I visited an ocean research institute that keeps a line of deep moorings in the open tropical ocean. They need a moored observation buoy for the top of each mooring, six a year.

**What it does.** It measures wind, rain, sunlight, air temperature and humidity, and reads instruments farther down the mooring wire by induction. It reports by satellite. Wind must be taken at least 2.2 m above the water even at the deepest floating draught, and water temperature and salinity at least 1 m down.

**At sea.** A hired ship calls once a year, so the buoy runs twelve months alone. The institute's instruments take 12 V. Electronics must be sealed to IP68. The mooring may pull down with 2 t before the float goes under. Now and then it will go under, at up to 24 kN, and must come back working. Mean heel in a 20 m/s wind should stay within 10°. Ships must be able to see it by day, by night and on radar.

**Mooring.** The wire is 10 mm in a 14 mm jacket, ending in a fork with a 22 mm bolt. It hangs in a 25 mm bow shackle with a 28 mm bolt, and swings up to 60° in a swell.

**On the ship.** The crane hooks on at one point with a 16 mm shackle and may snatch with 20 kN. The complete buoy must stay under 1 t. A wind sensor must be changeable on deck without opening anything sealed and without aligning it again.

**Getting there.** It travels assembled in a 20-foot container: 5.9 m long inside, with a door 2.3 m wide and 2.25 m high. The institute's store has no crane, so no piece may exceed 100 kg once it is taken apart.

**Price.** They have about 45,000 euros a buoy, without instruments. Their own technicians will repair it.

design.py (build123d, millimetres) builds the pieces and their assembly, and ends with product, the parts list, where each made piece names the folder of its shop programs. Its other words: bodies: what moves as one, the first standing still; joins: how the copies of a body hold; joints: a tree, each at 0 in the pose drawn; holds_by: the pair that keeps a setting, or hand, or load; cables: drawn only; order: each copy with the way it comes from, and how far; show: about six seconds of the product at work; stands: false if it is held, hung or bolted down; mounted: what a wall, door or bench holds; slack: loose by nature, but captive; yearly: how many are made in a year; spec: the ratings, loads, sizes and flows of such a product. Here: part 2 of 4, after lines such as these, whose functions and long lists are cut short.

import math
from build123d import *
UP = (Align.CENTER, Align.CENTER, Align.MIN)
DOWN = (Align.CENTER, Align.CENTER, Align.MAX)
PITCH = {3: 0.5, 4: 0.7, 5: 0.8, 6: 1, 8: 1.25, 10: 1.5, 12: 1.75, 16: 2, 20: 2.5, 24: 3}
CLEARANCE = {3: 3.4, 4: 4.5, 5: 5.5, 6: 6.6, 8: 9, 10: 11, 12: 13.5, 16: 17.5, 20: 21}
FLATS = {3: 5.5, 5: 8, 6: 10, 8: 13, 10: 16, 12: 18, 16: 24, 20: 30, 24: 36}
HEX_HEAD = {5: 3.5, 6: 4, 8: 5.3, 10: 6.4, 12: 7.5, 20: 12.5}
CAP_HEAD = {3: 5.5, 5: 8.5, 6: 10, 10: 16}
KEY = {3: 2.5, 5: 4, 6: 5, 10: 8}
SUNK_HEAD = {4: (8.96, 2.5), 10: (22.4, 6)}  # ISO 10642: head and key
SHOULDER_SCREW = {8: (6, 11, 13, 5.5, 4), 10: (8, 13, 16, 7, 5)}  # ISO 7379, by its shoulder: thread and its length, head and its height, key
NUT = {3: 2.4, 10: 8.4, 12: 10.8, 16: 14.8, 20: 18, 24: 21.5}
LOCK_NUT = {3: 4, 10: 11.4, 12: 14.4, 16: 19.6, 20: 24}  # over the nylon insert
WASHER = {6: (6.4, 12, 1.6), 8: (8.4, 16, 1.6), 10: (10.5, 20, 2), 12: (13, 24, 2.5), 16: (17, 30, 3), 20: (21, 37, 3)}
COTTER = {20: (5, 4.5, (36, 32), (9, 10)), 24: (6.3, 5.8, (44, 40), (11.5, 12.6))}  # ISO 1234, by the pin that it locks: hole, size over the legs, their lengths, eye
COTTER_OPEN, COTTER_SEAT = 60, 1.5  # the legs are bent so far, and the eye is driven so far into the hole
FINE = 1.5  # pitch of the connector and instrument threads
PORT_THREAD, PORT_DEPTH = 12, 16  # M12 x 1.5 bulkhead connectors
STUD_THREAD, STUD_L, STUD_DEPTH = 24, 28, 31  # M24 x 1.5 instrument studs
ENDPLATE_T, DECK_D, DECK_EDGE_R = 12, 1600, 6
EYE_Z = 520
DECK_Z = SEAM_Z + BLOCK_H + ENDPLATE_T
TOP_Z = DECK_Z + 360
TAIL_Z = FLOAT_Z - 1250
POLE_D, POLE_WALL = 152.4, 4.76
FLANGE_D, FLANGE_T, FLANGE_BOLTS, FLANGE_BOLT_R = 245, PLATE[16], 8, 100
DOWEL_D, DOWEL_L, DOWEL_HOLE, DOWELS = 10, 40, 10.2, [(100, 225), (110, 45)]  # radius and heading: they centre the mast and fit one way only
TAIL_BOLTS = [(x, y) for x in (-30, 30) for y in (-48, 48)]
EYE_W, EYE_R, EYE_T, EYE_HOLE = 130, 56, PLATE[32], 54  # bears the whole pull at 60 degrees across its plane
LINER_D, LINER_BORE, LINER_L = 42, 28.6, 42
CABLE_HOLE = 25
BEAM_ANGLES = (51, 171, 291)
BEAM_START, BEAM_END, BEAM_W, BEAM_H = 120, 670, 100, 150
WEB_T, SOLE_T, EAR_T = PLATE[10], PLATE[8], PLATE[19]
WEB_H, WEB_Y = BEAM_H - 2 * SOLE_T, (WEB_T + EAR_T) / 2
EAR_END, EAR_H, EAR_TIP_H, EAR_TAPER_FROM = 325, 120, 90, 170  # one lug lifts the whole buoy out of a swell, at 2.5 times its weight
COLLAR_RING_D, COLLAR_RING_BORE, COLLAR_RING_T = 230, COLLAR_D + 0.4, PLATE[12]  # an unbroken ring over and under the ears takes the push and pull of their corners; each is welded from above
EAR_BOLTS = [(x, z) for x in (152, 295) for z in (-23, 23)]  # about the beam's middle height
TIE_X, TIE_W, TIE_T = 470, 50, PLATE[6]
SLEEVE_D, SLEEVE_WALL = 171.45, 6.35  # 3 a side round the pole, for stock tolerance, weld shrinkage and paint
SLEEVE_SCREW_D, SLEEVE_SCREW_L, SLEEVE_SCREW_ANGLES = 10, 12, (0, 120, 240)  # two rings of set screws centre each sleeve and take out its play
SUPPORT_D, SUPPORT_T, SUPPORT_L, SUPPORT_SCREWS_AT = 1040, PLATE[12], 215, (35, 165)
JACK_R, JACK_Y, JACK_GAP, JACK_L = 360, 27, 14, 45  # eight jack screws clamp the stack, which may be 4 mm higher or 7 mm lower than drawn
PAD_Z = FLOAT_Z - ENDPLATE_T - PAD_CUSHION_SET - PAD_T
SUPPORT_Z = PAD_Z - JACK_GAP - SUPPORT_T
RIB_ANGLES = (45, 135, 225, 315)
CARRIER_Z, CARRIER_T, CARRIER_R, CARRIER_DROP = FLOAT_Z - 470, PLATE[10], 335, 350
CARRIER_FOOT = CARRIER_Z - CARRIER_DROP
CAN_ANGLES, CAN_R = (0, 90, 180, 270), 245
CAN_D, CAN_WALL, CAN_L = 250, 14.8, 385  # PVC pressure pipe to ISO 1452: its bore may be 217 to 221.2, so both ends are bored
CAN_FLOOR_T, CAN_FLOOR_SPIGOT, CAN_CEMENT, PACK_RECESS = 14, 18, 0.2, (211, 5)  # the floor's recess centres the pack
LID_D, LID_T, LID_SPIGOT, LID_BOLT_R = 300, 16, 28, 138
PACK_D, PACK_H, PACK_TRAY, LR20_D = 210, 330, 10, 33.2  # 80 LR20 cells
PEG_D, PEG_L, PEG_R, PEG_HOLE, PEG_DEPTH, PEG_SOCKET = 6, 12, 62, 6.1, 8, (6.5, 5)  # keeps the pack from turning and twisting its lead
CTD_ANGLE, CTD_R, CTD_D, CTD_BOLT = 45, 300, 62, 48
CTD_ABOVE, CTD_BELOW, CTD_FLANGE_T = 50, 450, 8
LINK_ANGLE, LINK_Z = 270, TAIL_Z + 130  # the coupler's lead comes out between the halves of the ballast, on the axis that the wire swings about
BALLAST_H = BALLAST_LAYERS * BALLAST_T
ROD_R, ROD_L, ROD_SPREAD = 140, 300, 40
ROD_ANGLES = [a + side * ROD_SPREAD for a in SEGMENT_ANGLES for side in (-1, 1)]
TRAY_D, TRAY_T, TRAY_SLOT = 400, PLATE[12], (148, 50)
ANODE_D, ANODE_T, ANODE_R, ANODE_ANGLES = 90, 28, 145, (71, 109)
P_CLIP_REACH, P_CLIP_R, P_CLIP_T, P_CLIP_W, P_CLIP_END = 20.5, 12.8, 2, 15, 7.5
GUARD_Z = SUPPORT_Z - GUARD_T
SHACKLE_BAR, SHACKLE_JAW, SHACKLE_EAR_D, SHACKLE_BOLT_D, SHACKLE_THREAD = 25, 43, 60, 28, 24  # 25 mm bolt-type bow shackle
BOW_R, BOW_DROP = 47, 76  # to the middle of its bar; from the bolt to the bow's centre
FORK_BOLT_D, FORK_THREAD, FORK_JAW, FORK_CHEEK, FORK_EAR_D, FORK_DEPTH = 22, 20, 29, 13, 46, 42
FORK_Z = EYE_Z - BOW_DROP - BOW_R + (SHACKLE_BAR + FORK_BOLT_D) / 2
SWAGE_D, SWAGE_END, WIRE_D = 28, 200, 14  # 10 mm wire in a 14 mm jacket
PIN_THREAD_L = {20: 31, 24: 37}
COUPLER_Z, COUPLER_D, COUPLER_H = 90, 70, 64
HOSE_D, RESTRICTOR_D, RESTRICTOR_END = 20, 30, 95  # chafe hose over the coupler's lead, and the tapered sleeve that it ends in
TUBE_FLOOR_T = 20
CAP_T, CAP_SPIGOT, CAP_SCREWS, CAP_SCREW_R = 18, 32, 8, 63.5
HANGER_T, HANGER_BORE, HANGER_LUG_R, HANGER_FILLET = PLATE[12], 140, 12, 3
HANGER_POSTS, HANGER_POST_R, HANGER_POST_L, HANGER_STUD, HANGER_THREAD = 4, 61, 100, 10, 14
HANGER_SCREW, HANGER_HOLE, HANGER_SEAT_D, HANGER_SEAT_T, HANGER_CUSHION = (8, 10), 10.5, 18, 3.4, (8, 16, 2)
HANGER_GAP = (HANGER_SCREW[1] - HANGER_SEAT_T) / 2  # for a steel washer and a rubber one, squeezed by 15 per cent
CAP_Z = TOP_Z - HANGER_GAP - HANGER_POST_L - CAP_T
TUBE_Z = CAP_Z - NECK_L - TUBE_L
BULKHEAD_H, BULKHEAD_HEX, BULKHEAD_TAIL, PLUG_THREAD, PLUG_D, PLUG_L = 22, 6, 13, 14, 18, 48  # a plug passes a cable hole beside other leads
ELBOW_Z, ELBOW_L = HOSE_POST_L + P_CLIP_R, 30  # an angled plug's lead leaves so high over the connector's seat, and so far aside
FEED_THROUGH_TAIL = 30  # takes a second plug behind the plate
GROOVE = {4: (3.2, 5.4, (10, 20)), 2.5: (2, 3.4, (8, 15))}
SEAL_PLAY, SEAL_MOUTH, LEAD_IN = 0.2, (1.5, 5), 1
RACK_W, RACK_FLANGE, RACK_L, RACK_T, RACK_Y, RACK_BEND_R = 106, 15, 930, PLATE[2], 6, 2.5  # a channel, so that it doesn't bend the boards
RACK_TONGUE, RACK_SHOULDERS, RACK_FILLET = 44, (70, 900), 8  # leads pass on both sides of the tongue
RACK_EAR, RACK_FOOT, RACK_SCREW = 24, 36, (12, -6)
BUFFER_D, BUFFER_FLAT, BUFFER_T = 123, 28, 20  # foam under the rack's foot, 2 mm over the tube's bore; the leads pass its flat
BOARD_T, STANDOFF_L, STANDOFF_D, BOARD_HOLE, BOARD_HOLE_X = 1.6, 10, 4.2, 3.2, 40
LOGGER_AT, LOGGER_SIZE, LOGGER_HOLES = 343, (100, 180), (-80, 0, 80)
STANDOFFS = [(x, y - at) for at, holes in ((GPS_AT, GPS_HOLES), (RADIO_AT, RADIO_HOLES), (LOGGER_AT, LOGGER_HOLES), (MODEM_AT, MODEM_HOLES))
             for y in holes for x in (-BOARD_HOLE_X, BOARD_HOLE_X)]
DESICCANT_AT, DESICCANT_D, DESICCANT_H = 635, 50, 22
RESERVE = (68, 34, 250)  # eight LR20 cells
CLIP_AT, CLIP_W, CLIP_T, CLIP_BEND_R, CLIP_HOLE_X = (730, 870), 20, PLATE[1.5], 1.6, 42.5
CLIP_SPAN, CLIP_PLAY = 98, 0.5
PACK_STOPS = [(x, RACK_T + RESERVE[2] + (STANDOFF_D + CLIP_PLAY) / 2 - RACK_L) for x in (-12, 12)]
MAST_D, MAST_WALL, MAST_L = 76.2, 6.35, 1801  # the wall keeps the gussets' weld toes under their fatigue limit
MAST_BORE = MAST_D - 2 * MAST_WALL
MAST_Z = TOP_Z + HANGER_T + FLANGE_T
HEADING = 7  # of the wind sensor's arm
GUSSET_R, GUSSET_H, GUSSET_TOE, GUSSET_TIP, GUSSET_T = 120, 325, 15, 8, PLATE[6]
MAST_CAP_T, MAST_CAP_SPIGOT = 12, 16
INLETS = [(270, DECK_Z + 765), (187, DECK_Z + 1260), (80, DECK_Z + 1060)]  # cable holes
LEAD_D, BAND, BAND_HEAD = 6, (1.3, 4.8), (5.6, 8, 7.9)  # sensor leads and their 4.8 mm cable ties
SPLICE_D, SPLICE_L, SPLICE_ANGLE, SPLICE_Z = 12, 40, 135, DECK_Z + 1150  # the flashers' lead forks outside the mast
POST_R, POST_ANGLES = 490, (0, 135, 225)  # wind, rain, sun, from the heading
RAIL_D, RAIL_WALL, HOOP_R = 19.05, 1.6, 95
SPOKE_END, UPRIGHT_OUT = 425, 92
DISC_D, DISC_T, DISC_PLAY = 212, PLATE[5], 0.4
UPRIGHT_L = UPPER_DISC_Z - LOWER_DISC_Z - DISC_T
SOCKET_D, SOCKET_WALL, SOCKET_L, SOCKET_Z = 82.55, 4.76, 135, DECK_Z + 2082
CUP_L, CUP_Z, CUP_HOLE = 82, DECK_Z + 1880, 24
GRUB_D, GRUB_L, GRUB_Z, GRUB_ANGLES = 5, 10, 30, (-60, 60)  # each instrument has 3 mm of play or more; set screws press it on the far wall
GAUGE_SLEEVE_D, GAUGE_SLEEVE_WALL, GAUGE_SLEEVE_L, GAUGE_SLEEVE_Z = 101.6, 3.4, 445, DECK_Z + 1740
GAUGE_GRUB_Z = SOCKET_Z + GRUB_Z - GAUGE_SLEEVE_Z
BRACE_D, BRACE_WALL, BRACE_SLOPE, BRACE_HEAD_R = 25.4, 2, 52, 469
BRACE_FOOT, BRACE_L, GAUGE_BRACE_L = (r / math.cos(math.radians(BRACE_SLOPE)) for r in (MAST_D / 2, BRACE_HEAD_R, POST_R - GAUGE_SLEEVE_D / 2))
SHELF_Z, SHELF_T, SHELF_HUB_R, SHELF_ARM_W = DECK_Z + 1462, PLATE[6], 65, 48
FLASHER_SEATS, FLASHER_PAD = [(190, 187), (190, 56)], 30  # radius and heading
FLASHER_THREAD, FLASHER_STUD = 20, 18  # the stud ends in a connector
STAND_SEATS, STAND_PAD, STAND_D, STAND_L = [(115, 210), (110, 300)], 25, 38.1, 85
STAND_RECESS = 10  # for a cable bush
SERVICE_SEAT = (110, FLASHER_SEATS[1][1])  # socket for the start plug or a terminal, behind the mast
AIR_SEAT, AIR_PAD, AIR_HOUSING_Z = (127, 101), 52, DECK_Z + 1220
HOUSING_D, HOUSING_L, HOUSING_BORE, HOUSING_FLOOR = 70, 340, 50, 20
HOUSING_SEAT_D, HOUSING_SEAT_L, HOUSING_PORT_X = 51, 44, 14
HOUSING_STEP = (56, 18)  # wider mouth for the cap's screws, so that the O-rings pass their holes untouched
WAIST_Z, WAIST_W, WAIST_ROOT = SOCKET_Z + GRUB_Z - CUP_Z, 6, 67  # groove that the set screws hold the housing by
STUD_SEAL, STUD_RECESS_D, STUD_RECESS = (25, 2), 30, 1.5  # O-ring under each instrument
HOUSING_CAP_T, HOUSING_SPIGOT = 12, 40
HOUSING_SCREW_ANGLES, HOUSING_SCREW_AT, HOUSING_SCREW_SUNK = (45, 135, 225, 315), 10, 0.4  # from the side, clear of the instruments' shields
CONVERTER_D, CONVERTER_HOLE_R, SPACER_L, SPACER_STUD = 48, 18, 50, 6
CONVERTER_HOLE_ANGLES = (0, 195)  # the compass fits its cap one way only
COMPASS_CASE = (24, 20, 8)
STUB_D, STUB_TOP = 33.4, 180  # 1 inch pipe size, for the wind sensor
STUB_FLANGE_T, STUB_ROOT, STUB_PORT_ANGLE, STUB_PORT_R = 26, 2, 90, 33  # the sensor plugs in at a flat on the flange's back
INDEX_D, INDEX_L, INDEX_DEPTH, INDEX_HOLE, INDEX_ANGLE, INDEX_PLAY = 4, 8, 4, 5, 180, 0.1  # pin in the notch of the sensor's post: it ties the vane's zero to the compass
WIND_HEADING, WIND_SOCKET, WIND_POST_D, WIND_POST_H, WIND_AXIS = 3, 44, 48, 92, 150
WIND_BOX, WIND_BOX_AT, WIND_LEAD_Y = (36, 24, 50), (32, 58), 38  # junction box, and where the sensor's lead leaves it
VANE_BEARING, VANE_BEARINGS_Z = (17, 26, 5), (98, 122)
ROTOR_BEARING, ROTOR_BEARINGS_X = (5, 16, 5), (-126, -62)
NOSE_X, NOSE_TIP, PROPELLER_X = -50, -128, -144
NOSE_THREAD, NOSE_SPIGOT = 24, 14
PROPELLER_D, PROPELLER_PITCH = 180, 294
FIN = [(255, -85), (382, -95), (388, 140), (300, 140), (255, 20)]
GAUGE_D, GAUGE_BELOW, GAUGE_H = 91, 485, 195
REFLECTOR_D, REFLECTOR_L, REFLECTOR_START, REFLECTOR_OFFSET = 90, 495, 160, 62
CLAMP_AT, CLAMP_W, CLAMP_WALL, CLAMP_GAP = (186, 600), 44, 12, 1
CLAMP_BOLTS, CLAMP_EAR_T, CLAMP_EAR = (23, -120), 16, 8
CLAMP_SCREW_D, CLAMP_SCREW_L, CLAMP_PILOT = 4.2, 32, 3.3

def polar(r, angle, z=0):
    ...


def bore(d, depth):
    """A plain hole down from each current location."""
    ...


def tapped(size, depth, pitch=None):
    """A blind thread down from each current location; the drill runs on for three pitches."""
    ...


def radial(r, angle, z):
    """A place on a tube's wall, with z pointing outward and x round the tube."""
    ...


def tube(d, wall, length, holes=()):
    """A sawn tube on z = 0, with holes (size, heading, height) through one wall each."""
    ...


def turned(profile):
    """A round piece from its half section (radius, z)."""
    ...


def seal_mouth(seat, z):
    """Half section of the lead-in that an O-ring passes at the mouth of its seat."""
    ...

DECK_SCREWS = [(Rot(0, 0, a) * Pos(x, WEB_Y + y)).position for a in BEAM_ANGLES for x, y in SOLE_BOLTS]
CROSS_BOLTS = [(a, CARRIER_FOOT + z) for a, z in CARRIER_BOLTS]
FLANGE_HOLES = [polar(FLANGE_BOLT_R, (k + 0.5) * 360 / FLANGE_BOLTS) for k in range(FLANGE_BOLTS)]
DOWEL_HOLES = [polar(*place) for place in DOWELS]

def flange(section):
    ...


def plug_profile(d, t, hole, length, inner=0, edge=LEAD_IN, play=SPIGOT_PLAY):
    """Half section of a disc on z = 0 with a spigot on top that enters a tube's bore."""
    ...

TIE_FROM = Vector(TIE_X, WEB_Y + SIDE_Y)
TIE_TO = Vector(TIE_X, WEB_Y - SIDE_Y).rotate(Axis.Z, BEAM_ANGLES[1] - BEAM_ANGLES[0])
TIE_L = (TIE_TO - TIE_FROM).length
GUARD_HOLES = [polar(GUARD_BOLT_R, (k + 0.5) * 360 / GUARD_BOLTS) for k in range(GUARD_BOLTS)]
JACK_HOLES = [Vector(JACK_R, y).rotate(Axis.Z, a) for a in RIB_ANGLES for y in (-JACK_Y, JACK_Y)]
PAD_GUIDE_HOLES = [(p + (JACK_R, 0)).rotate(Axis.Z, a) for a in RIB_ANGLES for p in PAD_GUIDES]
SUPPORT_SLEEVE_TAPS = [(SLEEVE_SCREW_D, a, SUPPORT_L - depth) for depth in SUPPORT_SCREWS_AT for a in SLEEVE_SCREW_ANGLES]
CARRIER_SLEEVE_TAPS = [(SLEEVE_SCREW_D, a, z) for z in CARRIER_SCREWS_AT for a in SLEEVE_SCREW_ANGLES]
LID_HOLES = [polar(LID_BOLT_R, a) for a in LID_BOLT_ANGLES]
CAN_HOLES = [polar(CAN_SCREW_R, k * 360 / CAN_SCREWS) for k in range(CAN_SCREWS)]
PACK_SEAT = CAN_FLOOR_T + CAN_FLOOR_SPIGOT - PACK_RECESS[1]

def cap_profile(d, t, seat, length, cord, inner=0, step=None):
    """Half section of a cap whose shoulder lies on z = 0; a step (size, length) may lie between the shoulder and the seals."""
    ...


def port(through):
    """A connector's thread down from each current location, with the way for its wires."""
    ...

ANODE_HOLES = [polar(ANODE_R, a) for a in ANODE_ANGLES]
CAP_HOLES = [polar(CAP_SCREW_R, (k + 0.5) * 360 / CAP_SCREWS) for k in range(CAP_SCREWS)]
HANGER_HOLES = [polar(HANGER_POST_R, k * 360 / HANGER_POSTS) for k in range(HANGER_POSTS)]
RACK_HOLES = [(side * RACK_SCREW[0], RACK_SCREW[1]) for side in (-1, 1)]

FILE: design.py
def make_hanger_ring():
    with BuildSketch() as opening:
        Circle(HANGER_BORE / 2)
        for hole in HANGER_HOLES:
            SlotCenterPoint(2 * hole, hole, 2 * HANGER_LUG_R, mode=Mode.SUBTRACT)
        fillet([v for v in opening.vertices() if abs(Vector(v).length - HANGER_BORE / 2) < 0.01], HANGER_FILLET)
    with BuildPart() as ring:
        with BuildSketch():
            Circle(FLANGE_D / 2)
            add(opening.sketch, mode=Mode.SUBTRACT)
            with Locations(*FLANGE_HOLES):
                Circle(CLEARANCE[12] / 2, mode=Mode.SUBTRACT)
            with Locations(*DOWEL_HOLES):
                Circle(DOWEL_D / 2, mode=Mode.SUBTRACT)
        extrude(amount=HANGER_T)
        with Locations(*[p + (0, 0, HANGER_T) for p in HANGER_HOLES]):
            CounterBoreHole(HANGER_HOLE / 2, HANGER_SEAT_D / 2, HANGER_T - HANGER_SEAT_T)
    return ring.part


CLIP_HOLES = [(side * CLIP_HOLE_X, -at) for at in CLIP_AT for side in (-1, 1)]


def folded(points, t, radius):
    """The section of a sheet bent along a middle line."""
    with BuildSketch() as section:
        with BuildLine():
            FilletPolyline(*points, radius=radius + t / 2)
        trace(line_width=t)
    return section.sketch


def make_rack():
    """Its face lies on z = 0 and its top on y = 0; ear and foot fold toward +z, and the flanges away from it."""
    t, x = RACK_T, (RACK_W - RACK_T) / 2
    side = [(-t / 2, RACK_EAR), (-t / 2, -t / 2), (t / 2 - RACK_L, -t / 2), (t / 2 - RACK_L, RACK_FOOT)]
    channel = [(-x, -RACK_FLANGE), (-x, -t / 2), (x, -t / 2), (x, -RACK_FLANGE)]
    with BuildPart() as rack:
        extrude(Plane.YZ * folded(side, t, RACK_BEND_R), amount=RACK_TONGUE / 2, both=True)
        extrude(Plane.XZ.offset(RACK_SHOULDERS[0]) * folded(channel, t, RACK_BEND_R), amount=RACK_SHOULDERS[1] - RACK_SHOULDERS[0], dir=(0, -1, 0))
        fillet([edge for edge in rack.edges().filter_by(Axis.Z) if abs(edge.center().X) < RACK_TONGUE and round(-edge.center().Y, 3) in RACK_SHOULDERS], RACK_FILLET)
        with BuildSketch():
            with Locations(*STANDOFFS, *PACK_STOPS):
                Circle(STANDOFF_D / 2)
            with Locations(*CLIP_HOLES):
                Circle(CLEARANCE[3] / 2)
        extrude(amount=-t, mode=Mode.SUBTRACT)
        with Locations(*[Pos(x, 0, RACK_Y - y) * Rot(-90, 0, 0) for x, y in RACK_HOLES]):
            bore(CLEARANCE[5], t)
    return rack.part


def make_rack_buffer():
    with BuildPart() as buffer:
        with BuildSketch():
            Circle(BUFFER_D / 2)
            split(bisect_by=Plane.ZX.offset(-BUFFER_FLAT))
        extrude(amount=BUFFER_T)
    return buffer.part


CLIP_WALL_X = (RESERVE[0] + CLIP_PLAY + CLIP_T) / 2


def make_pack_clip():
    t, top = CLIP_T, RESERVE[1] + CLIP_T / 2
    hat = [(-CLIP_SPAN / 2, t / 2), (-CLIP_WALL_X, t / 2), (-CLIP_WALL_X, top), (CLIP_WALL_X, top), (CLIP_WALL_X, t / 2), (CLIP_SPAN / 2, t / 2)]
    with BuildPart() as clip:
        extrude(Plane.XZ * folded(hat, t, CLIP_BEND_R), amount=CLIP_W / 2, both=True)
        with Locations((-CLIP_HOLE_X, 0, t), (CLIP_HOLE_X, 0, t)):
            bore(CLEARANCE[3], t)
    return clip.part


def card(size, holes):
    with BuildPart() as board:
        with BuildSketch():
            RectangleRounded(*size, 3)
            with Locations(*[(x, y) for x in (-BOARD_HOLE_X, BOARD_HOLE_X) for y in holes]):
                Circle(BOARD_HOLE / 2, mode=Mode.SUBTRACT)
        extrude(amount=BOARD_T)
    return board.part


def make_logger_board():
    return card(LOGGER_SIZE, LOGGER_HOLES)


# Sensor mast

MAST_HOLES = [(CABLE_HOLE, a, z - MAST_Z) for a, z in INLETS]
MAST_CAP = plug_profile(MAST_D, MAST_CAP_T, MAST_BORE, MAST_CAP_SPIGOT, STUD_THREAD / 2)
STAND_BORE = STUD_THREAD - FINE
STAND_SECTION = [(CABLE_HOLE / 2, 0), (STAND_D / 2, 0), (STAND_D / 2, STAND_L), (STAND_BORE / 2, STAND_L), (STAND_BORE / 2, STAND_RECESS), (CABLE_HOLE / 2, STAND_RECESS)]
SOCKET_TAPS = [(GRUB_D, a, GRUB_Z) for a in GRUB_ANGLES]
GAUGE_TAPS = [(GRUB_D, a, GAUGE_GRUB_Z) for a in GRUB_ANGLES]
HOUSING_SHIFT, GAUGE_SHIFT = (SOCKET_D - HOUSING_D) / 2 - SOCKET_WALL, (GAUGE_SLEEVE_D - GAUGE_D) / 2 - GAUGE_SLEEVE_WALL  # from the middle to the far wall


def make_mast_tube():
    return tube(MAST_D, MAST_WALL, MAST_L, MAST_HOLES)


def make_mast_flange():
    return flange([(MAST_BORE / 2, 0), (FLANGE_D / 2, 0), (FLANGE_D / 2, FLANGE_T), (MAST_BORE / 2, FLANGE_T)])


def make_gusset():
    r = MAST_D / 2
    with BuildPart() as gusset:
        with BuildSketch():
            Polygon((r, 0), (GUSSET_R, 0), (GUSSET_R, GUSSET_TOE), (r + GUSSET_TIP, GUSSET_H), (r, GUSSET_H), align=None)
        extrude(amount=GUSSET_T)
    return gusset.part


def make_mast_cap():
    return turned(MAST_CAP)


def make_shelf():
    seats = ([(seat, FLASHER_PAD, CLEARANCE[20]) for seat in FLASHER_SEATS] + [(seat, STAND_PAD, CABLE_HOLE) for seat in STAND_SEATS]
             + [(AIR_SEAT, AIR_PAD, SOCKET_D + DISC_PLAY)])
    with BuildPart() as shelf:
        with BuildSketch():
            Circle(SHELF_HUB_R)
            for (r, angle), pad, hole in seats:
                SlotCenterPoint(polar(r / 2, angle), polar(r, angle), SHELF_ARM_W)
                with Locations(polar(r, angle)):
                    Circle(pad)
                    Circle(hole / 2, mode=Mode.SUBTRACT)
            Circle((MAST_D + DISC_PLAY) / 2, mode=Mode.SUBTRACT)
            with Locations(polar(*SERVICE_SEAT)):
                Circle(PLUG_THREAD / 2, mode=Mode.SUBTRACT)
        extrude(amount=SHELF_T)
    return shelf.part


def make_antenna_stand():
    with BuildPart() as stand:
        add(turned(STAND_SECTION))
        with Locations((0, 0, STAND_L)):
            bore(STUD_THREAD, STUD_DEPTH)
    return stand.part


def brace(end, cut):
    with BuildPart() as part:
        with BuildSketch(Plane.YZ):
            Circle(BRACE_D / 2)
            Circle(BRACE_D / 2 - BRACE_WALL, mode=Mode.SUBTRACT)
        extrude(amount=end + BRACE_D)
        split(bisect_by=Plane(Pos(BRACE_FOOT, 0, 0) * Rot(0, BRACE_SLOPE + 90, 0)))
        split(bisect_by=Plane(Pos(end, 0, 0) * Rot(0, cut + 90, 0)), keep=Keep.BOTTOM)
    return part.part


def make_brace():
    return brace(BRACE_L, BRACE_SLOPE - 90)


def make_gauge_brace():
    return brace(GAUGE_BRACE_L, BRACE_SLOPE)


def make_hoop():
    """One tube bent round the three posts; its ends are butt-welded in the short side."""
    with BuildSketch() as plan:
        Polygon(*[polar(POST_R, a) for a in POST_ANGLES], align=None)
        offset(amount=HOOP_R)
    path = plan.face().outer_wire()
    with BuildPart() as hoop:
        for d, mode in ((RAIL_D, Mode.ADD), (RAIL_D - 2 * RAIL_WALL, Mode.SUBTRACT)):
            with BuildSketch(Plane(path @ 0, z_dir=path % 0)):
                Circle(d / 2)
            sweep(path=path, mode=mode)
    return hoop.part


def make_spoke():
    """It lies along x, measured from the mast's axis, and is coped to the mast."""
    with BuildPart() as spoke:
        with BuildSketch(Plane.YZ):
            Circle(RAIL_D / 2)
            Circle(RAIL_D / 2 - RAIL_WALL, mode=Mode.SUBTRACT)
        extrude(amount=SPOKE_END)
        Cylinder(MAST_D / 2, 2 * RAIL_D, mode=Mode.SUBTRACT)
    return spoke.part


def make_upright():
    return tube(RAIL_D, RAIL_WALL, UPRIGHT_L)


def disc(hole):
    with BuildPart() as part:
        with BuildSketch():
            Circle(DISC_D / 2)
            Circle((hole + DISC_PLAY) / 2, mode=Mode.SUBTRACT)
        extrude(amount=DISC_T)
    return part.part


def make_post_disc():
    return disc(SOCKET_D)


def make_gauge_disc():
    return disc(GAUGE_SLEEVE_D)


def make_socket():
    return tube(SOCKET_D, SOCKET_WALL, SOCKET_L, SOCKET_TAPS)


def make_cup():
    return tube(SOCKET_D, SOCKET_WALL, CUP_L)


def make_cup_floor():
    with BuildPart() as floor:
        with BuildSketch():
            Circle(SOCKET_D / 2)
            with Locations((HOUSING_PORT_X - HOUSING_SHIFT, 0)):
                Circle(CUP_HOLE / 2, mode=Mode.SUBTRACT)
        extrude(amount=DISC_T)
    return floor.part


def make_gauge_sleeve():
    return tube(GAUGE_SLEEVE_D, GAUGE_SLEEVE_WALL, GAUGE_SLEEVE_L, GAUGE_TAPS)


def clamp_half(hole):
    """x runs from the reflector to the brace, and the joint face lies on y = 0."""
    with BuildPart() as clamp:
        with BuildSketch():
            for x, d in ((0, BRACE_D), (-REFLECTOR_OFFSET, REFLECTOR_D)):
                with Locations((x, 0)):
                    Circle(d / 2 + CLAMP_WALL)
            with Locations((sum(CLAMP_BOLTS) / 2, 0)):
                RectangleRounded(CLAMP_BOLTS[0] - CLAMP_BOLTS[1] + 2 * CLAMP_EAR, 2 * CLAMP_EAR_T, 4)
            for x, d in ((0, BRACE_D), (-REFLECTOR_OFFSET, REFLECTOR_D)):
                with Locations((x, 0)):
                    Circle(d / 2, mode=Mode.SUBTRACT)
            split(bisect_by=Plane.ZX.offset(CLAMP_GAP / 2))
        extrude(amount=CLAMP_W / 2, both=True)
        with Locations(*[Pos(x, CLAMP_EAR_T, 0) * Rot(-90, 0, 0) for x in CLAMP_BOLTS]):
            bore(hole, CLAMP_EAR_T)
            Cylinder(CLAMP_EAR - 3, REFLECTOR_D / 2, align=UP, mode=Mode.SUBTRACT)
    return clamp.part


def make_clamp_saddle():
    return clamp_half(CLAMP_PILOT)


def make_clamp_cap():
    return clamp_half(CLEARANCE[4])


# Converter housings

CONVERTER_HOLES = [polar(CONVERTER_HOLE_R, a) for a in CONVERTER_HOLE_ANGLES]
HOUSING_STEP_Z = HOUSING_L - HOUSING_STEP[1] - LEAD_IN
HOUSING_SECTION = [(0, 0), (HOUSING_D / 2 - LEAD_IN, 0), (HOUSING_D / 2, LEAD_IN),
                   (HOUSING_D / 2, WAIST_Z - WAIST_W / 2), (WAIST_ROOT / 2, WAIST_Z - WAIST_W / 2), (WAIST_ROOT / 2, WAIST_Z + WAIST_W / 2), (HOUSING_D / 2, WAIST_Z + WAIST_W / 2),
                   (HOUSING_D / 2, HOUSING_L), (HOUSING_STEP[0] / 2, HOUSING_L), (HOUSING_STEP[0] / 2, HOUSING_STEP_Z), *seal_mouth(HOUSING_SEAT_D, HOUSING_STEP_Z),
                   (HOUSING_SEAT_D / 2, HOUSING_L - HOUSING_SEAT_L), (HOUSING_BORE / 2, HOUSING_L - HOUSING_SEAT_L), (HOUSING_BORE / 2, HOUSING_FLOOR), (0, HOUSING_FLOOR)]
HOUSING_SINK_D = SUNK_HEAD[4][0] + 2 * HOUSING_SCREW_SUNK
HOUSING_CAP = cap_profile(HOUSING_D, HOUSING_CAP_T, HOUSING_SEAT_D, HOUSING_SPIGOT, 2.5, (STUD_THREAD - FINE) / 2, HOUSING_STEP)
CAP_STEP_R = (HOUSING_STEP[0] - SEAL_PLAY) / 2
M4_THREAD, M3_THREAD = 11, 8
STUB_HOLE, STUB_PORT_Z = PORT_THREAD - FINE, STUB_FLANGE_T / 2
STUB_HOLE_TOP = STUB_PORT_Z + STUB_HOLE / 2 + 2
WIND_STUB = [*cap_profile(HOUSING_D, STUB_FLANGE_T, HOUSING_SEAT_D, HOUSING_SPIGOT, 2.5, STUB_HOLE / 2, HOUSING_STEP)[:-1],
             (STUB_D / 2 + STUB_ROOT, STUB_FLANGE_T), (STUB_D / 2, STUB_FLANGE_T + STUB_ROOT), (STUB_D / 2, STUB_TOP - LEAD_IN), (STUB_D / 2 - LEAD_IN, STUB_TOP),
             (0, STUB_TOP), (0, STUB_HOLE_TOP), (STUB_HOLE / 2, STUB_HOLE_TOP)]
INDEX_Z = STUB_TOP - WIND_SOCKET + INDEX_D / 2


def make_housing():
    with BuildPart() as housing:
        add(turned(HOUSING_SECTION))
        with Locations(*[radial(HOUSING_D / 2, a, HOUSING_L - HOUSING_SCREW_AT) for a in HOUSING_SCREW_ANGLES]):
            CounterSinkHole(CLEARANCE[4] / 2, HOUSING_SINK_D / 2, HOUSING_D / 4, 90)
        with Locations(Pos(HOUSING_PORT_X, 0, 0) * Rot(180, 0, 0)):
            port(HOUSING_FLOOR)
    return housing.part


def converter_cap(profile):
    """A turned cap, tapped for the housing's screws and the boards' spacers."""
    with BuildPart() as cap:
        add(turned(profile))
        with Locations(*[radial(CAP_STEP_R, a, -HOUSING_SCREW_AT) for a in HOUSING_SCREW_ANGLES]):
            tapped(4, M4_THREAD)
        with Locations(*[Pos(p - (0, 0, HOUSING_SPIGOT)) * Rot(180, 0, 0) for p in CONVERTER_HOLES]):
            tapped(3, M3_THREAD)
    return cap.part


def make_housing_cap():
    with BuildPart() as cap:
        add(converter_cap(HOUSING_CAP))
        with Locations((0, 0, HOUSING_CAP_T)):
            bore(STUD_THREAD, STUD_DEPTH)
            bore(STUD_RECESS_D, STUD_RECESS)
    return cap.part


def make_converter_board():
    with BuildPart() as board:
        with BuildSketch():
            Circle(CONVERTER_D / 2)
            with Locations(*CONVERTER_HOLES):
                Circle(BOARD_HOLE / 2, mode=Mode.SUBTRACT)
        extrude(amount=BOARD_T)
    return board.part


def make_wind_stub():
    """It is its housing's cap too, so nothing can turn between the sensor's index pin and the compass."""
    with BuildPart() as stub:
        add(converter_cap(WIND_STUB))
        with Locations(radial(STUB_PORT_R, STUB_PORT_ANGLE, STUB_PORT_Z)):
            Box(HOUSING_D, STUB_FLANGE_T, HOUSING_D, align=UP, mode=Mode.SUBTRACT)
            port(STUB_PORT_R)
        with Locations(radial(STUB_D / 2, INDEX_ANGLE, INDEX_Z)):
            bore(INDEX_D, INDEX_HOLE)
            with Locations((0, 0, -INDEX_HOLE)):  # the drill's point
                Cone(0, INDEX_D / 2, 0.3 * INDEX_D, align=DOWN, mode=Mode.SUBTRACT)
    return stub.part


# Bought instruments

def make_wind_post():
    top = VANE_BEARINGS_Z[1] + VANE_BEARING[2]
    spindle = VANE_BEARING[0] / 2
    with BuildPart() as post:
        add(turned([(STUB_D / 2, 0), (21, 0), (21, 18), (WIND_POST_D / 2, 24), (WIND_POST_D / 2, WIND_POST_H), (10, WIND_POST_H), (10, VANE_BEARINGS_Z[0]),
                    (spindle, VANE_BEARINGS_Z[0]), (spindle, top), (5, top), (5, top + 10), (3, top + 10), (3, 84), (14, 84), (14, WIND_SOCKET), (STUB_D / 2, WIND_SOCKET)]))
        with Locations((0, 26, 10)):  # screw of the band clamp
            Box(24, 12, 12)
        with Locations((0, *WIND_BOX_AT)):
            Box(*WIND_BOX)
        with Locations(radial(STUB_D / 2, INDEX_ANGLE, 0)):  # orientation notch
            Box(INDEX_D + INDEX_PLAY, 2 * INDEX_D + 1, STUB_D / 2, mode=Mode.SUBTRACT)
    return post.part


def make_wind_potentiometer():
    return turned([(0, 68), (14, 68), (14, 84), (2.05, 84), (2.05, 74), (0, 74)])


def make_wind_coil():
    z = VANE_BEARINGS_Z[1] + VANE_BEARING[2]
    return turned([(5, z), (9.8, z), (9.8, z + 10), (5, z + 10)])


def make_inner_ring(d, outside, width):
    middle = (d + outside) / 4
    return turned([(d / 2, 0), (middle - 1, 0), (middle - 1, 1.5), (middle + 0.5, width / 2), (middle - 1, width - 1.5), (middle - 1, width), (d / 2, width)])


def make_outer_ring(d, outside, width):
    middle = (d + outside) / 4 + 0.05
    return turned([(middle - 1, 0), (outside / 2, 0), (outside / 2, width), (middle - 1, width), (middle - 1, width - 1.5), (middle + 0.5, width / 2), (middle - 1, 1.5)])


def make_wind_vane():
    """Its origin lies where the two axes cross, and its tail points to +x."""
    skirt, room = WIND_AXIS - WIND_POST_H - 2, VANE_BEARING[1] / 2
    with BuildPart() as vane:
        with BuildSketch():
            with BuildLine():
                Spline((NOSE_X, 24), (0, 26), (60, 21), (140, 13), (240, 10), (350, 6))
                Polyline((350, 6), (350, 0), (NOSE_X, 0), (NOSE_X, 24))
            make_face()
        revolve(axis=Axis.X)
        with Locations((0, 0, -5)):
            Cylinder(22, skirt - 5, align=DOWN)
        with BuildSketch(Plane.XZ) as fin:
            Polygon(*FIN, align=None)
            fillet(fin.vertices(), 14)
        extrude(amount=1.5, both=True)
        with Locations((0, 0, -10)):
            bore(2 * room, skirt)
            Cylinder(2, WIND_AXIS - 85, align=DOWN)  # spindle of the potentiometer
        with Locations(Pos(NOSE_X, 0, 0) * Rot(0, -90, 0)):
            bore(NOSE_THREAD, 42)
    return vane.part


def make_wind_nose():
    with BuildPart() as nose:
        with BuildSketch():
            with BuildLine():
                Spline((NOSE_X, 24), (-85, 20), (NOSE_TIP, 11.5))
                Polyline((NOSE_TIP, 11.5), (NOSE_TIP, ROTOR_BEARING[1] / 2), (NOSE_X + NOSE_SPIGOT, ROTOR_BEARING[1] / 2),
                         (NOSE_X + NOSE_SPIGOT, NOSE_THREAD / 2), (NOSE_X, NOSE_THREAD / 2), (NOSE_X, 24))
            make_face()
        revolve(axis=Axis.X)
    return nose.part


def make_propeller_shaft():
    """Along z, from the propeller to the six-pole magnet over the coil."""
    r = ROTOR_BEARING[0] / 2
    return turned([(0, PROPELLER_X - 6), (r, PROPELLER_X - 6), (r, -22), (9, -22), (9, -12), (0, -12)])


def make_propeller():
    with BuildPart() as blade:
        for r, chord in ((8, 14), (30, 26), (60, 42), (PROPELLER_D / 2 - 8, 44), (PROPELLER_D / 2, 30)):
            with BuildSketch(Plane.YZ.offset(r)):
                Rectangle(chord, 2.5, rotation=math.degrees(math.atan(PROPELLER_PITCH / (2 * math.pi * r))))
        loft()
    with BuildPart() as propeller:
        add(turned([(0, -22), (5, -20), (9, -15), (11, -8), (11, 14), (0, 14)]))
        with PolarLocations(0, 4):
            add(blade.part)
        with Locations((0, 0, 14)):
            bore(ROTOR_BEARING[0], 20)
    return propeller.part


def on_stud(profile):
    """An instrument that stands on its M24 x 1.5 stud."""
    return turned([(0, -STUD_L), (STUD_THREAD / 2, -STUD_L), (STUD_THREAD / 2, 0), *profile])


def make_radiometer():
    return on_stud([(20, 0), (20, 28), (48, 26), (48, 29), (26, 42), (0, 42)])


def make_radiometer_dome():
    with BuildPart() as dome:
        Sphere(22, arc_size1=0, align=UP)
    return dome.part


def make_radome(d, height):
    with BuildPart() as radome:
        add(on_stud([(d / 2, 0), (d / 2, height), (0, height)]))
        fillet(radome.faces().sort_by(Axis.Z)[-1].edges(), 0.4 * d)
    return radome.part


def make_air_probe():
    plates = [p for z in range(26, 190, 17) for p in ((20, z + 6), (44, z + 6), (53, z), (55, z + 2), (45, z + 9), (20, z + 9))]
    return on_stud([(20, 0), *plates, (20, 195), (0, 195)])


def make_rain_gauge():
    """Its shoulder lies on z = 0; the funnel leads into the measuring tube."""
    r = GAUGE_D / 2
    with BuildPart() as gauge:
        with BuildSketch(Plane.XZ):
            with BuildLine():
                Spline((58, 0), (72, 40), (77, 85), (72, 135), (58, GAUGE_H))
                Polyline((58, GAUGE_H), (56.5, GAUGE_H), (56.5, 110), (5, 60), (5, 40), (0, 40), (0, -GAUGE_BELOW), (r - 3, -GAUGE_BELOW), (r, 3 - GAUGE_BELOW), (r, 0), (58, 0))
            make_face()
        revolve(axis=Axis.Z)
        with Locations(Pos(0, 0, -GAUGE_BELOW) * Rot(180, 0, 0)):
            bore(PORT_THREAD, PORT_DEPTH)
    return gauge.part


FLASHER_TAIL = FLASHER_STUD + BULKHEAD_H - BULKHEAD_HEX


def make_flasher():
    return turned([(0, -FLASHER_TAIL), (PLUG_THREAD / 2, -FLASHER_TAIL), (PLUG_THREAD / 2, -FLASHER_STUD), (FLASHER_THREAD / 2, -FLASHER_STUD), (FLASHER_THREAD / 2, 0),
                   (27, 0), (27, 8), (24, 10), (24, 56), (0, 56)])


def make_flasher_lens():
    ribs = [p for z in range(6, 38, 8) for p in ((29, z), (32, z + 4))]
    return turned([(0, 0), (32, 0), (32, 4), *ribs, (28, 42), (18, 48), (0, 50)])


def make_reflector():
    with BuildPart() as reflector:
        Cylinder(REFLECTOR_D / 2, REFLECTOR_L, align=UP)
        fillet(reflector.edges().filter_by(GeomType.CIRCLE), 4)
    return reflector.part


def make_ctd():
    with BuildPart() as ctd:
        with Locations((0, 0, CTD_ABOVE)):
            Cylinder(CTD_D / 2, CTD_ABOVE + CTD_BELOW, align=DOWN)
            bore(PORT_THREAD, PORT_DEPTH)
        with BuildSketch():
            SlotCenterToCenter(2 * CTD_BOLT, 26, rotation=90)
            with GridLocations(0, 2 * CTD_BOLT, 1, 2):
                Circle(CLEARANCE[8] / 2, mode=Mode.SUBTRACT)
        extrude(amount=CTD_FLANGE_T)
        with Locations((0, 0, 45 - CTD_BELOW)):  # the sea flows through the cell's guard
            Box(CTD_D, 18, 60, mode=Mode.SUBTRACT)
            Box(18, CTD_D, 60, mode=Mode.SUBTRACT)
    return ctd.part


def make_module(size, holes, case):
    with BuildPart() as module:
        add(card(size, holes))
        with Locations((0, 0, BOARD_T)):
            Box(*case, align=UP)
    return module.part


def make_compass():
    with BuildPart() as compass:
        add(make_converter_board())
        with Locations((0, 0, BOARD_T)):
            Box(*COMPASS_CASE, align=UP)
    return compass.part


def make_battery_pack():
    """Columns of cells between two trays."""
    with BuildPart() as pack:
        for z in (0, PACK_H - PACK_TRAY):
            with Locations((0, 0, z)):
                Cylinder(PACK_D / 2, PACK_TRAY, align=UP)
        for r, columns in ((40, 5), (84, 11)):
            with PolarLocations(r, columns):
                Cylinder(LR20_D / 2, PACK_H, align=UP)
        with Locations(Pos(PEG_R, 0, 0) * Rot(180, 0, 0)):
            bore(*PEG_SOCKET)
    return pack.part


def make_reserve_pack():
    with BuildPart() as pack:
        with BuildSketch():
            RectangleRounded(RESERVE[0], RESERVE[1], 15)
        extrude(amount=RESERVE[2])
        chamfer(pack.faces().sort_by(Axis.Z)[0].edges(), 3)
    return pack.part


def make_desiccant():
    return turned([(0, 0), (DESICCANT_D / 2, 0), (DESICCANT_D / 2, DESICCANT_H - 2), (DESICCANT_D / 2 - 2, DESICCANT_H), (0, DESICCANT_H)])


def make_anode():
    return turned([(CLEARANCE[10] / 2, 0), (ANODE_D / 2, 0), (ANODE_D / 2 - 8, ANODE_T), (CLEARANCE[10] / 2, ANODE_T)])


def ported(top):
    """The stud and hexagon of a fitting that screws into an M12 x 1.5 port, with a round top."""
    with BuildPart() as fitting:
        Cylinder(PORT_THREAD / 2, BULKHEAD_TAIL, align=DOWN)
        with BuildSketch():
            RegularPolygon(17 / 2, 6, major_radius=False)
        extrude(amount=BULKHEAD_HEX)
        Cylinder(PLUG_THREAD / 2, top, align=UP)
    return fitting.part


def make_bulkhead():
    return ported(BULKHEAD_H)


def make_feed_through():
    with BuildPart() as fitting:
        add(make_bulkhead())
        Cylinder(PLUG_THREAD / 2, FEED_THROUGH_TAIL, align=DOWN)
    return fitting.part


def make_relief_valve():
    return ported(2 * BULKHEAD_HEX)


PLUG_SEAT = BULKHEAD_H - 14
PLUG_END = PLUG_SEAT + PLUG_L


def make_plug():
    return turned([(PLUG_THREAD / 2, PLUG_SEAT), (PLUG_D / 2, PLUG_SEAT), (PLUG_D / 2, BULKHEAD_H + 10), (7.5, BULKHEAD_H + 13), (5, PLUG_END), (0, PLUG_END),
                   (0, BULKHEAD_H), (PLUG_THREAD / 2, BULKHEAD_H)])


def make_angle_plug():
    """Its lead leaves toward +x."""
    r = PLUG_D / 2
    with BuildPart() as plug:
        add(turned([(PLUG_THREAD / 2, PLUG_SEAT), (r, PLUG_SEAT), (r, ELBOW_Z + r), (0, ELBOW_Z + r), (0, BULKHEAD_H), (PLUG_THREAD / 2, BULKHEAD_H)]))
        with Locations(Pos(0, 0, ELBOW_Z) * Rot(0, 90, 0)):
            Cone(7.5, 5, ELBOW_L, align=UP)
    return plug.part


def make_splice():
    return turned([(0, -SPLICE_L / 2), (SPLICE_D / 3, -SPLICE_L / 2), (SPLICE_D / 2, -SPLICE_L / 4), (SPLICE_D / 2, SPLICE_L / 2), (0, SPLICE_L / 2)])

def make_cable_bush(hole=19):
    return turned([(hole / 2, -11), (CABLE_HOLE / 2 - 1, -11), (CABLE_HOLE / 2 + 0.1, -9), (CABLE_HOLE / 2 + 0.1, 0), (15.5, 0), (14.5, 3), (hole / 2, 3)])


def make_p_clip():
    with BuildPart() as clip:
        with BuildSketch(Plane.XZ):
            with Locations((-P_CLIP_REACH, P_CLIP_R)):
                Circle(P_CLIP_R)
                Circle(HOSE_D / 2, mode=Mode.SUBTRACT)
            with Locations((-P_CLIP_REACH, 0)):
                Rectangle(P_CLIP_REACH + P_CLIP_END, P_CLIP_T, align=(Align.MIN, Align.MIN))
        extrude(amount=P_CLIP_W / 2, both=True)
        Hole(WASHER[6][0] / 2)
    return clip.part


def make_cable_tie(d, lead_d=LEAD_D, leads=1):
    """Drawn round a tube along z and the leads that lie evenly round it, the first on its +x side."""
    r, reach = d / 2, (d + lead_d) / 2
    touch = math.degrees(math.acos((r - lead_d / 2) / reach))
    with BuildSketch() as bundle:
        Circle(r)
        with PolarLocations(reach, leads):
            Circle(lead_d / 2)
        with PolarLocations(0, leads):
            Polygon(polar(r, -touch), polar(lead_d / 2, -touch) + (reach, 0), polar(lead_d / 2, touch) + (reach, 0), polar(r, touch), align=None)
    with BuildPart() as tie:
        with BuildSketch():
            offset(bundle.sketch, amount=BAND[0])
            add(bundle.sketch, mode=Mode.SUBTRACT)
        extrude(amount=BAND[1] / 2, both=True)
        with PolarLocations(r + BAND[0] / 2, 1, 180 / leads):
            Box(*BAND_HEAD, align=(Align.MIN, Align.CENTER, Align.CENTER))
    return tie.part


# Mooring head

SHACKLE_W = SHACKLE_JAW + 2 * SHACKLE_BAR
FORK_W = FORK_JAW + 2 * FORK_CHEEK


def make_shackle():
    ear_y, shoulder = (SHACKLE_JAW + SHACKLE_BAR) / 2, polar(BOW_R, 12) - (0, BOW_DROP)
    leg = shoulder + polar(BOW_DROP - 26, 102)
    with BuildPart() as shackle:
        with BuildLine(Plane.YZ) as bow:
            Line((leg.X, leg.Y), (shoulder.X, shoulder.Y))
            ThreePointArc((shoulder.X, shoulder.Y), (0, -BOW_DROP - BOW_R), (-shoulder.X, shoulder.Y))
            Line((-shoulder.X, shoulder.Y), (-leg.X, leg.Y))
        path = bow.wire()
        with BuildSketch(Plane(path @ 0, z_dir=path % 0)):
            Circle(SHACKLE_BAR / 2)
        sweep(path=path)
        with Locations(Pos(0, -ear_y, 0) * Rot(90, 0, 0), Pos(0, ear_y, 0) * Rot(90, 0, 0)):
            Cylinder(SHACKLE_EAR_D / 2, SHACKLE_BAR)
        with Locations(*[Rot(90 * side, 0, 0) * Pos(0, 0, SHACKLE_W / 2) for side in (-1, 1)]):
            Cylinder(SHACKLE_EAR_D / 2, SHACKLE_BAR, align=UP, mode=Mode.SUBTRACT)  # seats of head and nut
        with Locations(Rot(90, 0, 0)):
            Hole(SHACKLE_BOLT_D / 2 + 0.25)
    return shackle.part


def cotter_at(size):
    """From the nut's seat to the split pin."""
    return NUT[size] + COTTER[size][0]


def make_shackle_bolt(d, size, grip):
    with BuildPart() as bolt:
        with BuildSketch():
            RegularPolygon(0.75 * d, 6, major_radius=False)
        extrude(amount=14)
        Cylinder(d / 2, grip - 1, align=DOWN)
        Cylinder(size / 2, grip + PIN_THREAD_L[size], align=DOWN)
        with Locations(Pos(0, 0, -grip - cotter_at(size)) * Rot(90, 0, 0)):
            Hole(COTTER[size][0] / 2)
    return bolt.part


def make_split_pin(size):
    """The eye's foot lies on z = 0; the legs run down through a pin of that size and are bent apart."""
    _, d, legs, (eye_w, eye_h) = COTTER[size]
    gap, turn = 0.01 * d, math.radians(COTTER_OPEN)
    r, h = (eye_w - d) / 2 + gap, eye_h - eye_w / 2
    r_foot = (h * h + gap * gap - r * r) / (2 * (r - gap))
    x, z = (r_foot + gap) * r / (r_foot + r), r_foot * h / (r_foot + r)
    with BuildPart() as pin:
        for side, length in zip((1, -1), legs):
            with BuildSketch() as section:
                Circle(d / 2)
                with Locations((side * (gap - d), 0)):
                    Rectangle(2 * d, 2 * d, mode=Mode.SUBTRACT)
            bent = (side * (gap + d * (1 - math.cos(turn))), -size - d * math.sin(turn))
            tail = length - size - d * turn
            with BuildLine(Plane.XZ) as leg:
                Line((side * gap, 0), (side * gap, -size))
                TangentArc((side * gap, -size), bent, tangent=(0, -1))
                Line(bent, (bent[0] + side * tail * math.sin(turn), bent[1] - tail * math.cos(turn)))
            sweep(section.sketch, path=leg.line)
        with BuildLine(Plane.XZ) as eye:
            foot = TangentArc((-gap, 0), (-x, z), tangent=(0, 1))
            loop = TangentArc((-x, z), (x, z), tangent=foot % 1)
            TangentArc((x, z), (gap, 0), tangent=loop % 1)
        sweep(section.sketch, path=eye.line)
    return pin.part


def make_wire_end():
    """The fork's bolt lies along x; the swage and the jacketed wire hang from it."""
    with BuildPart() as end:
        with BuildSketch(Plane.YZ):
            Circle(FORK_EAR_D / 2)
            Polygon((-FORK_EAR_D / 2, 0), (-SWAGE_D / 2 - 2, -FORK_DEPTH - 18), (SWAGE_D / 2 + 2, -FORK_DEPTH - 18), (FORK_EAR_D / 2, 0), align=None)
            Circle(FORK_BOLT_D / 2 + 0.25, mode=Mode.SUBTRACT)
        extrude(amount=FORK_W / 2, both=True)
        Box(FORK_JAW, 2 * FORK_EAR_D, 2 * FORK_DEPTH, mode=Mode.SUBTRACT)
        add(turned([(0, -FORK_Z), (WIRE_D / 2, -FORK_Z), (WIRE_D / 2, -SWAGE_END - 50), (SWAGE_D / 2, -SWAGE_END), (SWAGE_D / 2, -FORK_DEPTH - 10), (0, -FORK_DEPTH - 10)]))
    return end.part


def make_coupler():
    with BuildPart() as coupler:
        Cylinder(COUPLER_D / 2, COUPLER_H, align=UP)
        chamfer(coupler.edges().filter_by(GeomType.CIRCLE), 6)
        with Locations((0, 0, COUPLER_H / 2)):  # lugs of the two halves
            Box(18, COUPLER_D + 24, COUPLER_H - 24)
        with Locations(radial(COUPLER_D / 4, 0, COUPLER_H / 2)):  # bend restrictor
            Cone(RESTRICTOR_D / 2, HOSE_D / 2 + 1, RESTRICTOR_END - COUPLER_D / 4, align=UP)
        Hole(WIRE_D / 2)
    return coupler.part


# Standard parts

def hexagon(size):
    with BuildSketch() as outline:
        RegularPolygon(FLATS[size] / 2, 6, major_radius=False)
    return outline.sketch


def make_bolt(size, length):
    with BuildPart() as bolt:
        extrude(hexagon(size), amount=HEX_HEAD[size])
        Cylinder(size / 2, length, align=DOWN)
    return bolt.part


def make_nut(size, height=None):
    with BuildPart() as nut:
        extrude(hexagon(size), amount=height or NUT[size])
        Hole(size / 2)
    return nut.part


def make_lock_nut(size):
    with BuildPart() as nut:
        extrude(hexagon(size), amount=NUT[size])
        add(turned([(0, NUT[size]), (0.47 * FLATS[size], NUT[size]), (0.4 * FLATS[size], LOCK_NUT[size]), (0, LOCK_NUT[size])]))
        Hole(size / 2)
    return nut.part


def make_washer(hole, d, t):
    return tube(d, (d - hole) / 2, t)


def keyed(profile, top, flats):
    with BuildPart() as screw:
        add(turned(profile))
        with BuildSketch(Plane.XY.offset(top)):
            RegularPolygon(flats / 2, 6, major_radius=False)
        extrude(amount=-0.6 * flats, mode=Mode.SUBTRACT)
    return screw.part


def make_cap_screw(size, length):
    head = CAP_HEAD[size] / 2
    return keyed([(0, -length), (size / 2, -length), (size / 2, 0), (head, 0), (head, size), (0, size)], size, KEY[size])


def make_sunk_screw(size, length):
    head, key = SUNK_HEAD[size]
    return keyed([(0, -length), (size / 2, -length), (size / 2, (size - head) / 2), (head / 2, 0), (0, 0)], 0, key)


def make_shoulder_screw(d, length):
    """The shoulder's end lies on z = 0."""
    size, tail, head, height, key = SHOULDER_SCREW[d]
    neck, relief = size / 2 - 0.7 * PITCH[size], 2 * PITCH[size]
    return keyed([(0, -tail), (size / 2, -tail), (size / 2, -relief), (neck, -relief), (neck, 0), (d / 2, 0), (d / 2, length), (head / 2, length), (head / 2, length + height),
                  (0, length + height)], length + height, key)


def make_tapping_screw():
    r = CLAMP_SCREW_D / 2
    with BuildPart() as screw:
        add(turned([(0, -CLAMP_SCREW_L), (0.4, -CLAMP_SCREW_L), (r, 3.4 - CLAMP_SCREW_L), (r, 0), (4, 0), (4, 2), (2.7, 3.5), (0, 3.5)]))
        with Locations((0, 0, 3.5)):
            for angle in (0, 90):
                Box(4, 0.8, 1.8, rotation=(0, 0, angle), align=DOWN, mode=Mode.SUBTRACT)
    return screw.part


def make_set_screw(size, length):
    return keyed([(0, -length), (size / 2 - 0.6, -length), (size / 2, 0.6 - length), (size / 2, 0), (0, 0)], 0, size / 2)


def make_rod():
    return turned([(0, -ROD_L), (8, -ROD_L), (8, 0), (0, 0)])


def make_dowel(d, length):
    r, edge = d / 2, d / 10
    return turned([(0, 0), (r - edge, 0), (r, edge), (r, length - edge), (r - edge, length), (0, length)])


def make_standoff():
    return tube(STANDOFF_D, (STANDOFF_D - 3) / 2, STANDOFF_L)


def make_spacer(size, length, stud, socket):
    r, relief, neck = size / 2, 1.5 * PITCH[size], size / 2 - 0.65 * PITCH[size]
    with BuildPart() as spacer:
        Cylinder(0.59 * FLATS[size], length, align=UP)
        chamfer(spacer.edges().filter_by(GeomType.CIRCLE), 0.08 * FLATS[size])
        with BuildSketch():
            RegularPolygon(FLATS[size] / 2, 6, major_radius=False, rotation=30)
        extrude(amount=length, mode=Mode.INTERSECT)
        with Locations((0, 0, length)):
            bore(size, socket)
        add(turned([(0, -stud), (0.8 * r, -stud), (r, 0.2 * r - stud), (r, -relief), (neck, -relief), (neck, 0), (0, 0)]))
    return spacer.part


def groove_root(seat, cord):
    return seat - 2 * GROOVE[cord][0]


def make_o_ring(inside, cord):
    with BuildPart() as ring:
        Torus((inside + cord) / 2, cord / 2)
    return ring.part


# Places. A fastener's z points out of the face that its head bears on.

FLIP = Rot(180, 0, 0)


def at(r, angle, z):
    return Rot(0, 0, angle) * Pos(r, 0, z)


def on_edge(angle, z, t, y=0):
    """A plate of thickness t that stands in the plane of that heading."""
    return Rot(0, 0, angle) * Pos(0, y + t / 2, z) * Rot(90, 0, 0)


def behind(places, grip):
    return [p * Pos(0, 0, -grip) * FLIP for p in places]


def raised(places, size):
    """On top of the washers."""
    return [p * Pos(0, 0, WASHER[size][2]) for p in places]


def seals(caps, cord, drop=0):
    return [cap * Pos(0, 0, -drop - z) for cap in caps for z in GROOVE[cord][2]]


def cotter(place, z, size):
    """A split pin across a pin of that size."""
    return place * Pos(0, 0, z) * Rot(90, 0, 0) * Pos(0, 0, size / 2 - COTTER_SEAT)


def grubs(socket, z, r, shift):
    """Set screws that bear on something of radius r, which lies against the socket's far wall."""
    return [socket * radial(r - shift * math.cos(math.radians(a)) + GRUB_L, a, z) for a in GRUB_ANGLES]


BEAM_Z = DECK_Z + BEAM_H / 2
COLLAR_RINGS = [Pos(0, 0, z) for z in (BEAM_Z - EAR_H / 2 - COLLAR_RING_T, BEAM_Z + EAR_H / 2)]
WEBS = [on_edge(a, BEAM_Z, WEB_T, WEB_Y) for a in BEAM_ANGLES]
BEAM_BOLTS = [web * Pos(x, z, 0) * FLIP for web in WEBS for x, z in EAR_BOLTS]
BEAM_NUTS = behind(BEAM_BOLTS, WEB_T + EAR_T)
TIES = [Rot(0, 0, a) * Location(Plane((TIE_FROM + TIE_TO) / 2 + (0, 0, DECK_Z + BEAM_H), x_dir=TIE_TO - TIE_FROM, z_dir=(0, 0, 1))) for a in BEAM_ANGLES]
TIE_BOLTS = [tie * Pos(side * TIE_L / 2, 0, TIE_T) for tie in TIES for side in (-1, 1)]
TIE_NUTS = behind(TIE_BOLTS, TIE_T + SOLE_T)
DECK_SINKS = [Pos(p + (0, 0, DECK_Z - ENDPLATE_T)) * FLIP for p in DECK_SCREWS]
DECK_NUTS = behind(DECK_SINKS, ENDPLATE_T + SOLE_T)
JACK_NUTS = [Pos(p + (0, 0, SUPPORT_Z)) * FLIP for p in JACK_HOLES]
JACK_SCREWS = [p * Pos(0, 0, JACK_L - SUPPORT_T - JACK_GAP) for p in JACK_NUTS]
PADS = [at(JACK_R, a, PAD_Z) for a in RIB_ANGLES]
PAD_SCREWS = [Pos(p + (0, 0, PAD_Z)) * FLIP for p in PAD_GUIDE_HOLES]
SUPPORT_SCREWS, CARRIER_SCREWS = ([radial(POLE_D / 2 + SLEEVE_SCREW_L, a, foot + z) for _, a, z in taps]
                                  for foot, taps in ((SUPPORT_Z - SUPPORT_L, SUPPORT_SLEEVE_TAPS), (CARRIER_FOOT, CARRIER_SLEEVE_TAPS)))
CROSS_BOLT_SEATS = [radial(SLEEVE_D / 2, a, z) for a, z in CROSS_BOLTS]
CROSS_NUTS = behind(CROSS_BOLT_SEATS, SLEEVE_D)
LIDS = [at(CAN_R, a, CARRIER_Z) for a in CAN_ANGLES]
CAN_SCREW_SEATS = [lid * Pos(p + (0, 0, LID_T)) for lid in LIDS for p in CAN_HOLES]
LID_BOLTS = [lid * Pos(p + (0, 0, LID_T)) for lid in LIDS for p in LID_HOLES]
PACK_Z = PACK_SEAT - CAN_FLOOR_T - CAN_L
CTD = at(CTD_R, CTD_ANGLE, CARRIER_Z)
CTD_BOLTS = [CTD * Pos(0, side * CTD_BOLT, CTD_FLANGE_T) for side in (-1, 1)]
TRAY_Z = TAIL_Z - TRAY_T
TRAY_BOLTS = [Pos(x, y, TRAY_Z) * FLIP for x, y in TAIL_BOLTS]
ROD_TOPS = [at(ROD_R, a, TAIL_Z + BALLAST_H) for a in ROD_ANGLES]
ROD_ENDS = ROD_TOPS + behind(ROD_TOPS, BALLAST_H + TRAY_T)
ANODES = [Pos(p + (0, 0, TRAY_Z)) * FLIP for p in ANODE_HOLES]
ANODE_BOLTS = [p * Pos(0, 0, ANODE_T) for p in ANODES]
GUARD_SEATS = [Pos(p + (0, 0, GUARD_Z)) * FLIP for p in GUARD_HOLES]
MESH_ANGLES = (90, 270)

SHACKLE = Pos(0, 0, EYE_Z)
EYE_BUSHES = [SHACKLE * Rot(90 * side, 0, 0) * Pos(0, 0, EYE_T / 2) for side in (1, -1)]
SHACKLE_BOLT = SHACKLE * Rot(90, 0, 0) * Pos(0, 0, SHACKLE_W / 2)
FORK_BOLT = Pos(0, 0, FORK_Z) * Rot(0, 90, 0) * Pos(0, 0, FORK_W / 2)
SHACKLE_NUT, FORK_NUT = behind([SHACKLE_BOLT], SHACKLE_W) + behind([FORK_BOLT], FORK_W)
EYE_LINER_AT = EYE_BUSHES[0] * Pos(0, 0, -(EYE_T + LINER_L) / 2)
SHACKLE_COTTER = cotter(SHACKLE_NUT, cotter_at(SHACKLE_THREAD), SHACKLE_THREAD)
FORK_COTTER = cotter(FORK_NUT, cotter_at(FORK_THREAD), FORK_THREAD)
COUPLER = at(0, LINK_ANGLE, COUPLER_Z)

HEAD = at(0, HEADING, TOP_Z)
CAP = at(0, HEADING, CAP_Z)
HANGER_POST_SEATS = [CAP * Pos(p + (0, 0, CAP_T)) for p in HANGER_HOLES]
HANGER_TOPS = [p * Pos(0, 0, HANGER_POST_L) for p in HANGER_POST_SEATS]
HANGER_WASHERS = HANGER_TOPS + [p * Pos(0, 0, HANGER_SCREW[1] - WASHER[8][2]) for p in HANGER_TOPS]
HANGER_CUSHION_AT = (WASHER[8][2] + HANGER_GAP) / 2
HANGER_CUSHIONS = [p * Pos(0, 0, z - HANGER_CUSHION[2] / 2) for z in (HANGER_CUSHION_AT, HANGER_SCREW[1] - HANGER_CUSHION_AT) for p in HANGER_TOPS]
RACK = CAP * Pos(0, RACK_Y, -CAP_SPIGOT) * Rot(90, 0, 0)
BOARDS = RACK * Pos(0, 0, STANDOFF_L - RACK_T)
CAP_SCREW_SEATS = [CAP * Pos(p + (0, 0, CAP_T)) for p in CAP_HOLES]
RACK_SCREW_SEATS = [CAP * Pos(x, y, -CAP_SPIGOT - RACK_T) * FLIP for x, y in RACK_HOLES]
BOARD_SCREW_SEATS = [BOARDS * Pos(x, y, BOARD_T) for x, y in STANDOFFS]
CLIP_SCREW_SEATS = [RACK * Pos(x, y, CLIP_T) for x, y in CLIP_HOLES]
CLIP_NUTS = behind(CLIP_SCREW_SEATS, CLIP_T + RACK_T)
TUBE_FOOT = CAP * Pos(0, 0, TUBE_Z - TUBE_FLOOR_T - CAP_Z)
